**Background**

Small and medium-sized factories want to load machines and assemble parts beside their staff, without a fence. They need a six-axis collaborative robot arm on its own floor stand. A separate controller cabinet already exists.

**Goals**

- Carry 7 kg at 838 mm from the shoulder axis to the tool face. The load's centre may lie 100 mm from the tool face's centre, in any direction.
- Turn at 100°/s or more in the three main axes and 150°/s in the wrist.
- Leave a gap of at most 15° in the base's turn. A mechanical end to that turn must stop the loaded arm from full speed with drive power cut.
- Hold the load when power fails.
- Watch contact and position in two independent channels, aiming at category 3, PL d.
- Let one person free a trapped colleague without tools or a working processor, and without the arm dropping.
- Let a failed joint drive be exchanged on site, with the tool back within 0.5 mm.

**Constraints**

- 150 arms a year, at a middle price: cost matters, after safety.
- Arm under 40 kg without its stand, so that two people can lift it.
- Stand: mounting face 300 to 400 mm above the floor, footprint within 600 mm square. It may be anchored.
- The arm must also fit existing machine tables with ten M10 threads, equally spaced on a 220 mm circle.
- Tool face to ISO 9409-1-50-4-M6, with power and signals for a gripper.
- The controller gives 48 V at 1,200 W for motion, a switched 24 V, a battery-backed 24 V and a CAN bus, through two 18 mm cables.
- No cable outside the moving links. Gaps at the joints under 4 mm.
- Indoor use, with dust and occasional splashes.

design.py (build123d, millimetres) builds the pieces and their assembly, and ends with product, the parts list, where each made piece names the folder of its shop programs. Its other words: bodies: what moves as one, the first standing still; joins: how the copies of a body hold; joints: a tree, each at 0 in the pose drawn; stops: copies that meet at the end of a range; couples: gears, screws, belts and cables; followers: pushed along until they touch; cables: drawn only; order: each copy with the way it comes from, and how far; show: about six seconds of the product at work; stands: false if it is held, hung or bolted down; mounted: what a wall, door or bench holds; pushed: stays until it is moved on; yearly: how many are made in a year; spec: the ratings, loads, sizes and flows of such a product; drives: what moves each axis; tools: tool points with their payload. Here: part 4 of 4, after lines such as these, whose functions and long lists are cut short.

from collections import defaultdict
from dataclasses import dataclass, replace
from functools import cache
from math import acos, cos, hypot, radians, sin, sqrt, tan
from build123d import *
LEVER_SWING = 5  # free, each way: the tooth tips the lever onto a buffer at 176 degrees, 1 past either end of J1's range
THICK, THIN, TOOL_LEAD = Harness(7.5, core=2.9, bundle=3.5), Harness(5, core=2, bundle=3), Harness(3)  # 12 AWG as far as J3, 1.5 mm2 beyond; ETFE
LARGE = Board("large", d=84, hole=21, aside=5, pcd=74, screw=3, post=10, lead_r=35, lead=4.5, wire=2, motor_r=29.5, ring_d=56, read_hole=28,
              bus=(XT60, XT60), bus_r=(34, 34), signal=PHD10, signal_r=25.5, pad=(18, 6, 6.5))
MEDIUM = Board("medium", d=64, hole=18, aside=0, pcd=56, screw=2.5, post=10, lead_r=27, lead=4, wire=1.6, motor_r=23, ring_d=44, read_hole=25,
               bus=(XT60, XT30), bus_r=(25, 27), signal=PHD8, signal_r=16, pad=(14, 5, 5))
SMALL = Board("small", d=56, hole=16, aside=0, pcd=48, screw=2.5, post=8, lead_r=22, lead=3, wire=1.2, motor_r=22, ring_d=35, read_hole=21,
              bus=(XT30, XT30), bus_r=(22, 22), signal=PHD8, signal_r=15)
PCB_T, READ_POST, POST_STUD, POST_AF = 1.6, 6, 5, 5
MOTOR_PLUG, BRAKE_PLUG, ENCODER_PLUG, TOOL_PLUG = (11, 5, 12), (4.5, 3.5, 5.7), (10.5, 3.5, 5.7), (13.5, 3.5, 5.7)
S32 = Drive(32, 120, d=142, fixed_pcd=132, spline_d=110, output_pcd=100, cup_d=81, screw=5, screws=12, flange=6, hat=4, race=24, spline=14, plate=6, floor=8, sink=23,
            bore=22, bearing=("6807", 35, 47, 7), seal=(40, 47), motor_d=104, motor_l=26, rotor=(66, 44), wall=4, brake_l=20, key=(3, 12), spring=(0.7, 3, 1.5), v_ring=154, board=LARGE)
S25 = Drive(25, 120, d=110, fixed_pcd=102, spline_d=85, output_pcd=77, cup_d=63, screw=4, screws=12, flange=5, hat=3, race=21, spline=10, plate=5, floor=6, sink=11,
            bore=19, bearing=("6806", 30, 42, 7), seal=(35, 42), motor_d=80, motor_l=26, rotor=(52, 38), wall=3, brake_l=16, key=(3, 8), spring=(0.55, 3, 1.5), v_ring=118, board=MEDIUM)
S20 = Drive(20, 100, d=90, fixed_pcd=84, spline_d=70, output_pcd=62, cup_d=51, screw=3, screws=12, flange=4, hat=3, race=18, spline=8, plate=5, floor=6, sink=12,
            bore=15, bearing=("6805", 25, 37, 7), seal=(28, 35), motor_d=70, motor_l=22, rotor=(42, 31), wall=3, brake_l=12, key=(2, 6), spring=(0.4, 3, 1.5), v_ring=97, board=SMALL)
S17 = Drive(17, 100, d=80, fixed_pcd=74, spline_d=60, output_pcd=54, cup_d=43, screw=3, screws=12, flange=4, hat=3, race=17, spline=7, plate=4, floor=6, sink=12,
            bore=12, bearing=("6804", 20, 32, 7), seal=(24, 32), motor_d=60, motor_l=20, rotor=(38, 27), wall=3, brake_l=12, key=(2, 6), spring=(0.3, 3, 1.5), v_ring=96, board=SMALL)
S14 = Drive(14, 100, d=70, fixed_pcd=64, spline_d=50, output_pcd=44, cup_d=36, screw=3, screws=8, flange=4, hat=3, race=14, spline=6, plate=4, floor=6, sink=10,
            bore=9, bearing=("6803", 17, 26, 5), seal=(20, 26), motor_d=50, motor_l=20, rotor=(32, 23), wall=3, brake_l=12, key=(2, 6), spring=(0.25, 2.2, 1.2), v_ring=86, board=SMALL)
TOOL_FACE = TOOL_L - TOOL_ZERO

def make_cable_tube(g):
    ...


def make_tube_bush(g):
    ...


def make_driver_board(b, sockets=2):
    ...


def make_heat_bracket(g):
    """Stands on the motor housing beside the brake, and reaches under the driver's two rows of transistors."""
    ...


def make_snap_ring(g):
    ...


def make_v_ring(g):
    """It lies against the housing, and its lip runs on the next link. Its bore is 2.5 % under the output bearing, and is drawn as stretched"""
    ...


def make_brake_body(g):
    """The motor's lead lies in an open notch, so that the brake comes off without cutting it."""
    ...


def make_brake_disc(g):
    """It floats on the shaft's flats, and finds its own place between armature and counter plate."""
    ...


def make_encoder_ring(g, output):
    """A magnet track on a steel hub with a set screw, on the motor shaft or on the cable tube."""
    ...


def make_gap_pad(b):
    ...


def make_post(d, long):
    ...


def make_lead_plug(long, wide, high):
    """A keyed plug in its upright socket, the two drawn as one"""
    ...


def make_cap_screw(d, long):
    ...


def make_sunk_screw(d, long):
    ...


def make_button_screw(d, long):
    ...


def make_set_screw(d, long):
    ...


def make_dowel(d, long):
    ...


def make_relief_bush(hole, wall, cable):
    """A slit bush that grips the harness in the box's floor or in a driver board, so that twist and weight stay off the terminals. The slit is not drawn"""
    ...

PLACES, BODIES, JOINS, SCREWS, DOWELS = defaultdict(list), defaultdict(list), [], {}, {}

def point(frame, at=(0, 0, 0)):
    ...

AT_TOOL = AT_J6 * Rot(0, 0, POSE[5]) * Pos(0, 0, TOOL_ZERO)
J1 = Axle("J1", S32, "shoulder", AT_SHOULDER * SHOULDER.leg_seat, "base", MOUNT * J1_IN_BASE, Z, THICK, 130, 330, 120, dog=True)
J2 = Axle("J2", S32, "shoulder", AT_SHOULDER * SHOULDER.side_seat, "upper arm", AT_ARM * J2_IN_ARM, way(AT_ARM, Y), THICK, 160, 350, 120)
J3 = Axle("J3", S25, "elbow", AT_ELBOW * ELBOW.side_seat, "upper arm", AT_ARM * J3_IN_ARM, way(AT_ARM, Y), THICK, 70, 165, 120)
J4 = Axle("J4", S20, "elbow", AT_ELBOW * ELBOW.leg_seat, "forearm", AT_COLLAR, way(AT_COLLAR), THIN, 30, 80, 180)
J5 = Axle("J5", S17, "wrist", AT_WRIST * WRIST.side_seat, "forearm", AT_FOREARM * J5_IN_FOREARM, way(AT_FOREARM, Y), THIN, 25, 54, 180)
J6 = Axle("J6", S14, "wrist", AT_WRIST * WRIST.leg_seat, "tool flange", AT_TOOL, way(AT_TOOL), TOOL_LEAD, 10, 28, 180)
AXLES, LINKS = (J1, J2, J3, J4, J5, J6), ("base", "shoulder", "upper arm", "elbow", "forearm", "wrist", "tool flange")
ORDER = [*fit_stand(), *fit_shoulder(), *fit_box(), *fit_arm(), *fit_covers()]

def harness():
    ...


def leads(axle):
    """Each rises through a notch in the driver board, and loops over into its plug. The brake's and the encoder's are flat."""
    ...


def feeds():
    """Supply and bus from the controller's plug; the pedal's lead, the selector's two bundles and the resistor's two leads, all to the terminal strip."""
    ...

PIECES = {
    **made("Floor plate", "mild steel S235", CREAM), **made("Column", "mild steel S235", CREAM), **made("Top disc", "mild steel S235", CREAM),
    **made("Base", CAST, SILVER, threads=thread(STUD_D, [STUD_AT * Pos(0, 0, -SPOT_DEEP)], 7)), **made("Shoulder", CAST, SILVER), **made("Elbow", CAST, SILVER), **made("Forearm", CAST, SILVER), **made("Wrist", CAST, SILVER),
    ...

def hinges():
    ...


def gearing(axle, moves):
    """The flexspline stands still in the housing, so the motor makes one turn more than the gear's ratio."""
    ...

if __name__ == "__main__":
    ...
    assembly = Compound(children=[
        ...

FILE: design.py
        *[at * make_cable_tube(S14) for at in PLACES["Cable tube 14"]],  # Cable tube 14
        *[at * make_brake_body(S14) for at in PLACES["Brake body 14"]],  # Brake body 14
        *[at * make_brake_disc(S14) for at in PLACES["Brake disc 14"]],  # Brake disc 14
        *[at * make_encoder_ring(S14, output=False) for at in PLACES["Motor encoder ring 14"]],  # Motor encoder ring 14
        *[at * make_encoder_ring(S14, output=True) for at in PLACES["Output encoder ring 14"]],  # Output encoder ring 14
        *[at * make_tube_bush(S14) for at in PLACES["Tube bush 14"]],  # Tube bush 14
        *[at * make_v_ring(S14) for at in PLACES["V ring 14"]],  # V ring 14
        *[at * make_driver_board(SMALL, sockets=1) for at in PLACES["Driver board tool"]],  # Driver board tool
        *[at * make_gap_pad(LARGE) for at in PLACES["Gap pad large"]],  # Gap pad large
        *[at * make_gap_pad(MEDIUM) for at in PLACES["Gap pad medium"]],  # Gap pad medium
        *[at * make_relief_bush(SMALL.hole, PCB_T, TOOL_LEAD.d) for at in PLACES["Harness bush 16x3"]],  # Harness bush 16x3
        *[at * make_relief_bush(SMALL.hole, PCB_T, THIN.d) for at in PLACES["Harness bush 16x5"]],  # Harness bush 16x5
        *[at * make_relief_bush(MEDIUM.hole, PCB_T, THICK.d) for at in PLACES["Harness bush 18x7.5"]],  # Harness bush 18x7.5
        *[at * make_relief_bush(LARGE.hole, PCB_T, THICK.d) for at in PLACES["Harness bush 21x7.5"]],  # Harness bush 21x7.5
        *[at * make_heat_bracket(S32) for at in PLACES["Heat bracket large"]],  # Heat bracket large
        *[at * make_heat_bracket(S25) for at in PLACES["Heat bracket medium"]],  # Heat bracket medium
        *[at * make_snap_ring(S14) for at in PLACES["Snap ring 17"]],  # Snap ring 17
        *[at * make_snap_ring(S17) for at in PLACES["Snap ring 20"]],  # Snap ring 20
        *[at * make_snap_ring(S20) for at in PLACES["Snap ring 25"]],  # Snap ring 25
        *[at * make_snap_ring(S25) for at in PLACES["Snap ring 30"]],  # Snap ring 30
        *[at * make_snap_ring(S32) for at in PLACES["Snap ring 35"]],  # Snap ring 35
        *[at * make_lead_plug(*TOOL_PLUG) for at in PLACES["Tool plug"]],  # Tool plug
        *[at * make_button_screw(4, 8) for at in PLACES["Button screw M4x8"]],  # Button screw M4x8
        *[at * make_cap_screw(10, 25) for at in PLACES["Cap screw M10x25"]],  # Cap screw M10x25
        *[at * make_cap_screw(2.5, 16) for at in PLACES["Cap screw M2.5x16"]],  # Cap screw M2.5x16
        *[at * make_cap_screw(2.5, 20) for at in PLACES["Cap screw M2.5x20"]],  # Cap screw M2.5x20
        *[at * make_cap_screw(2.5, 6) for at in PLACES["Cap screw M2.5x6"]],  # Cap screw M2.5x6
        *[at * make_cap_screw(3, 10) for at in PLACES["Cap screw M3x10"]],  # Cap screw M3x10
        *[at * make_cap_screw(3, 25) for at in PLACES["Cap screw M3x25"]],  # Cap screw M3x25
        *[at * make_cap_screw(3, 30) for at in PLACES["Cap screw M3x30"]],  # Cap screw M3x30
        *[at * make_cap_screw(3, 35) for at in PLACES["Cap screw M3x35"]],  # Cap screw M3x35
        *[at * make_cap_screw(3, 40) for at in PLACES["Cap screw M3x40"]],  # Cap screw M3x40
        *[at * make_cap_screw(3, 6) for at in PLACES["Cap screw M3x6"]],  # Cap screw M3x6
        *[at * make_cap_screw(3, 8) for at in PLACES["Cap screw M3x8"]],  # Cap screw M3x8
        *[at * make_cap_screw(4, 12) for at in PLACES["Cap screw M4x12"]],  # Cap screw M4x12
        *[at * make_cap_screw(4, 30) for at in PLACES["Cap screw M4x30"]],  # Cap screw M4x30
        *[at * make_cap_screw(4, 35) for at in PLACES["Cap screw M4x35"]],  # Cap screw M4x35
        *[at * make_cap_screw(5, 20) for at in PLACES["Cap screw M5x20"]],  # Cap screw M5x20
        *[at * make_cap_screw(5, 35) for at in PLACES["Cap screw M5x35"]],  # Cap screw M5x35
        *[at * make_cap_screw(5, 45) for at in PLACES["Cap screw M5x45"]],  # Cap screw M5x45
        *[at * make_cap_screw(5, 50) for at in PLACES["Cap screw M5x50"]],  # Cap screw M5x50
        *[at * make_cap_screw(6, 50) for at in PLACES["Cap screw M6x50"]],  # Cap screw M6x50
        *[at * make_dowel(3, 10) for at in PLACES["Dowel 3x10"]],  # Dowel 3x10
        *[at * make_dowel(3, 8) for at in PLACES["Dowel 3x8"]],  # Dowel 3x8
        *[at * make_dowel(4, 10) for at in PLACES["Dowel 4x10"]],  # Dowel 4x10
        *[at * make_dowel(8, 20) for at in PLACES["Dowel 8x20"]],  # Dowel 8x20
        *[at * make_dowel(8, 45) for at in PLACES["Dowel 8x45"]],  # Dowel 8x45
        *[at * make_post(2.5, 10) for at in PLACES["Post M2.5x10"]],  # Post M2.5x10
        *[at * make_post(2.5, 6) for at in PLACES["Post M2.5x6"]],  # Post M2.5x6
        *[at * make_post(2.5, 8) for at in PLACES["Post M2.5x8"]],  # Post M2.5x8
        *[at * make_post(3, 10) for at in PLACES["Post M3x10"]],  # Post M3x10
        *[at * make_post(3, 6) for at in PLACES["Post M3x6"]],  # Post M3x6
        *[at * make_set_screw(5, 5) for at in PLACES["Screw plug M5x5"]],  # Screw plug M5x5
        *[at * make_set_screw(2, 3) for at in PLACES["Set screw M2x3"]],  # Set screw M2x3
        *[at * make_sunk_screw(3, 16) for at in PLACES["Sunk screw M3x16"]],  # Sunk screw M3x16
        *[at * make_sunk_screw(3, 6) for at in PLACES["Sunk screw M3x6"]],  # Sunk screw M3x6
        *[at * make_sunk_screw(4, 20) for at in PLACES["Sunk screw M4x20"]],  # Sunk screw M4x20
        *[at * make_sunk_screw(5, 25) for at in PLACES["Sunk screw M5x25"]],  # Sunk screw M5x25
    ])

product = {
    "name": "Six-axis collaborative robot arm",
    "yearly": 150,
    "pieces": PIECES,
    "bodies": {name: BODIES[name] for name in (*LINKS, *(axle.rotor for axle in AXLES), "stop lever")},
    "joins": JOINS,
    "joints": list(hinges()),
    "stops": [{"joint": "stop lever", "at": at, "between": ["Stop lever-1", f"Stop buffer-{k}"]} for k, at in ((1, 0), (2, -2 * LEVER_SWING))],
    "followers": [{"joint": "stop lever", "between": ["Stop lever-1", "Stop dog-1"], "pushed": True}],
    "couples": [gearing(axle, moves) for axle, moves in zip(AXLES, LINKS[1:])],
    "drives": [{"joint": axle.name, "by": axle.stator + axle.magnets, **axle.rating, "brake": True} for axle in AXLES],
    "tools": [{"on": "Tool flange-1", "at": point(AT_TOOL, (0, 0, TOOL_FACE)), "payload_kg": 7}],
    # Three rails come from the controller's cabinet, which holds their fuses, by the controller plug and the two feeds to the terminal strip:
    #   MOTOR 48 V 25 A, 40 A for a second, through the safety relay's contactors, with the braking chopper and its resistor on the arm's side of them: the bridges alone;
    #   SAFE 24 V 2 A, through two contacts of the safety relay and, on each board, the monitor's switch: the six brake coils, and each board's 12 V for its gates;
    #   AUX 24 V 2 A, with a back-up battery, never cut: each board's two 3.3 V supplies, the encoders, the tool and the brake release. Nothing joins it to SAFE.
    # The stop button opens MOTOR and SAFE. No gate has a supply then and every brake falls, whatever the processors do. The frame is earthed at the stud on the base.
    # Each board has two channels. Its controller runs the bridge and the brake's low side from three current amplifiers and the motor's encoder. Its monitor, with its own
    # supply, clock, two current amplifiers and CAN transceiver, reads the output's encoder and holds torque, speed and range to their limits; the two compare over a serial link.
    # Either stops the joint alone. The monitor does so by taking SAFE from gates and brake, which also pulls down TRIP, a wire to the safety relay; a dead monitor does the same.
    # One person frees an axis, with no tool and no working controller, bus or processor: the selector on the box chooses J1, J2, J3 or the wrist, and one foot holds the pedal.
    #   The pedal feeds RELEASE from AUX, which switches on a second low side for each coil; the selector passes it on to one FREE wire, which feeds that coil through a diode.
    #   Neither frees a brake alone or reaches a gate, and the monitors sense both. Off its run position the selector opens the safety relay's loop, and with the pedal held
    #   it lays the 0.5 ohm resistor across MOTOR, so that the freed motor brakes through its bridge's diodes: J2 sinks at 11 degrees a second under its full load.
    # The harness runs from the strip to J1's board, and from each board's onward sockets to the next. MOTOR and the common return go by 12 AWG and XT60 plugs (30 A) as far as
    # J3, guarded by the cabinet alone: with SAFE's and AUX's the return carries 29 A at most. The only fuse in the arm, 12 A on J3's board, guards the wrist's 1.5 mm2 and
    # XT30 plugs (15 A), whose return carries 8.1 A at the wrist's rated load and 13.4 A at most. SAFE, AUX, CAN, TRIP, RELEASE and the FREE wires have a plug of their own (3 A a pole).
    # CAN is terminated in the controller and on J6's board, and ends there.
    # The tool socket has 24 V 0.6 A from AUX through a switch and a resettable fuse of 1.1 A, which holds it when warm, two outputs, two digital and two analogue inputs, all on J6's board.
    # On each joint: the motor (three orange wires, MR30; rated and peak 10 and 25 A on J1 and J2, 6 and 15 A on J3, 4 and 10 A on J4 to J6) hangs on three 100 V half bridges,
    # which lose 1.9, 2.1 and 0.9 W at the rated current; on J1 to J3 vias, gap pads and the heat bracket take this to the motor housing, and every bridge has a temperature sensor;
    # the brake (blue lead, 24 V, 0.25 A) hangs between the monitor's switch and the controller's; each of the two encoder heads (grey lead, 3.3 V) has its own clock and data.
    # Contact is worked out twice, from the motor's current at the shunts' own pads and from the gear's wind-up between the two encoders; there is no torque sensor.
    # The harness is loose fine-stranded cores in a braided sleeve, held by a bush at each driver board. A half turn over J6's free 90 lays them at 2 degrees, and less on the
    # other joints. The cores in a sleeve, and the signal cores, are drawn as one
    "cables": [*feeds(), *harness(), *(lead for axle in AXLES for lead in leads(axle))],
    "order": ORDER,
    "show": [{"move": {"J1": -65, "J2": 70, "J3": 30, "J4": -30.5, "J5": 26, "J6": 90}, "seconds": 1.5},
             {"move": {"J1": 30, "J2": 35, "J3": 20, "J4": 40, "J5": -20, "J6": 0}, "seconds": 1.2},
             {"move": {"J1": 120, "J2": 65, "J3": 40, "J4": -30.5, "J5": 21, "J6": -100}, "seconds": 1.4},
             {"move": {"J1": 0, "J2": 0, "J3": 0, "J4": 0, "J5": 0, "J6": 0}, "seconds": 2}],
    # it stands by itself, but is anchored to the floor for work at speed; the four anchors are not drawn
    "stands": False,
    "mounted": ["Floor plate-1"],
    "spec": {"grams": 71000, "volts": 48, "watts": 1200, "mates": [["Tool flange-1", "PCD 50"], ["Base-1", "PCD 220"]]},
}
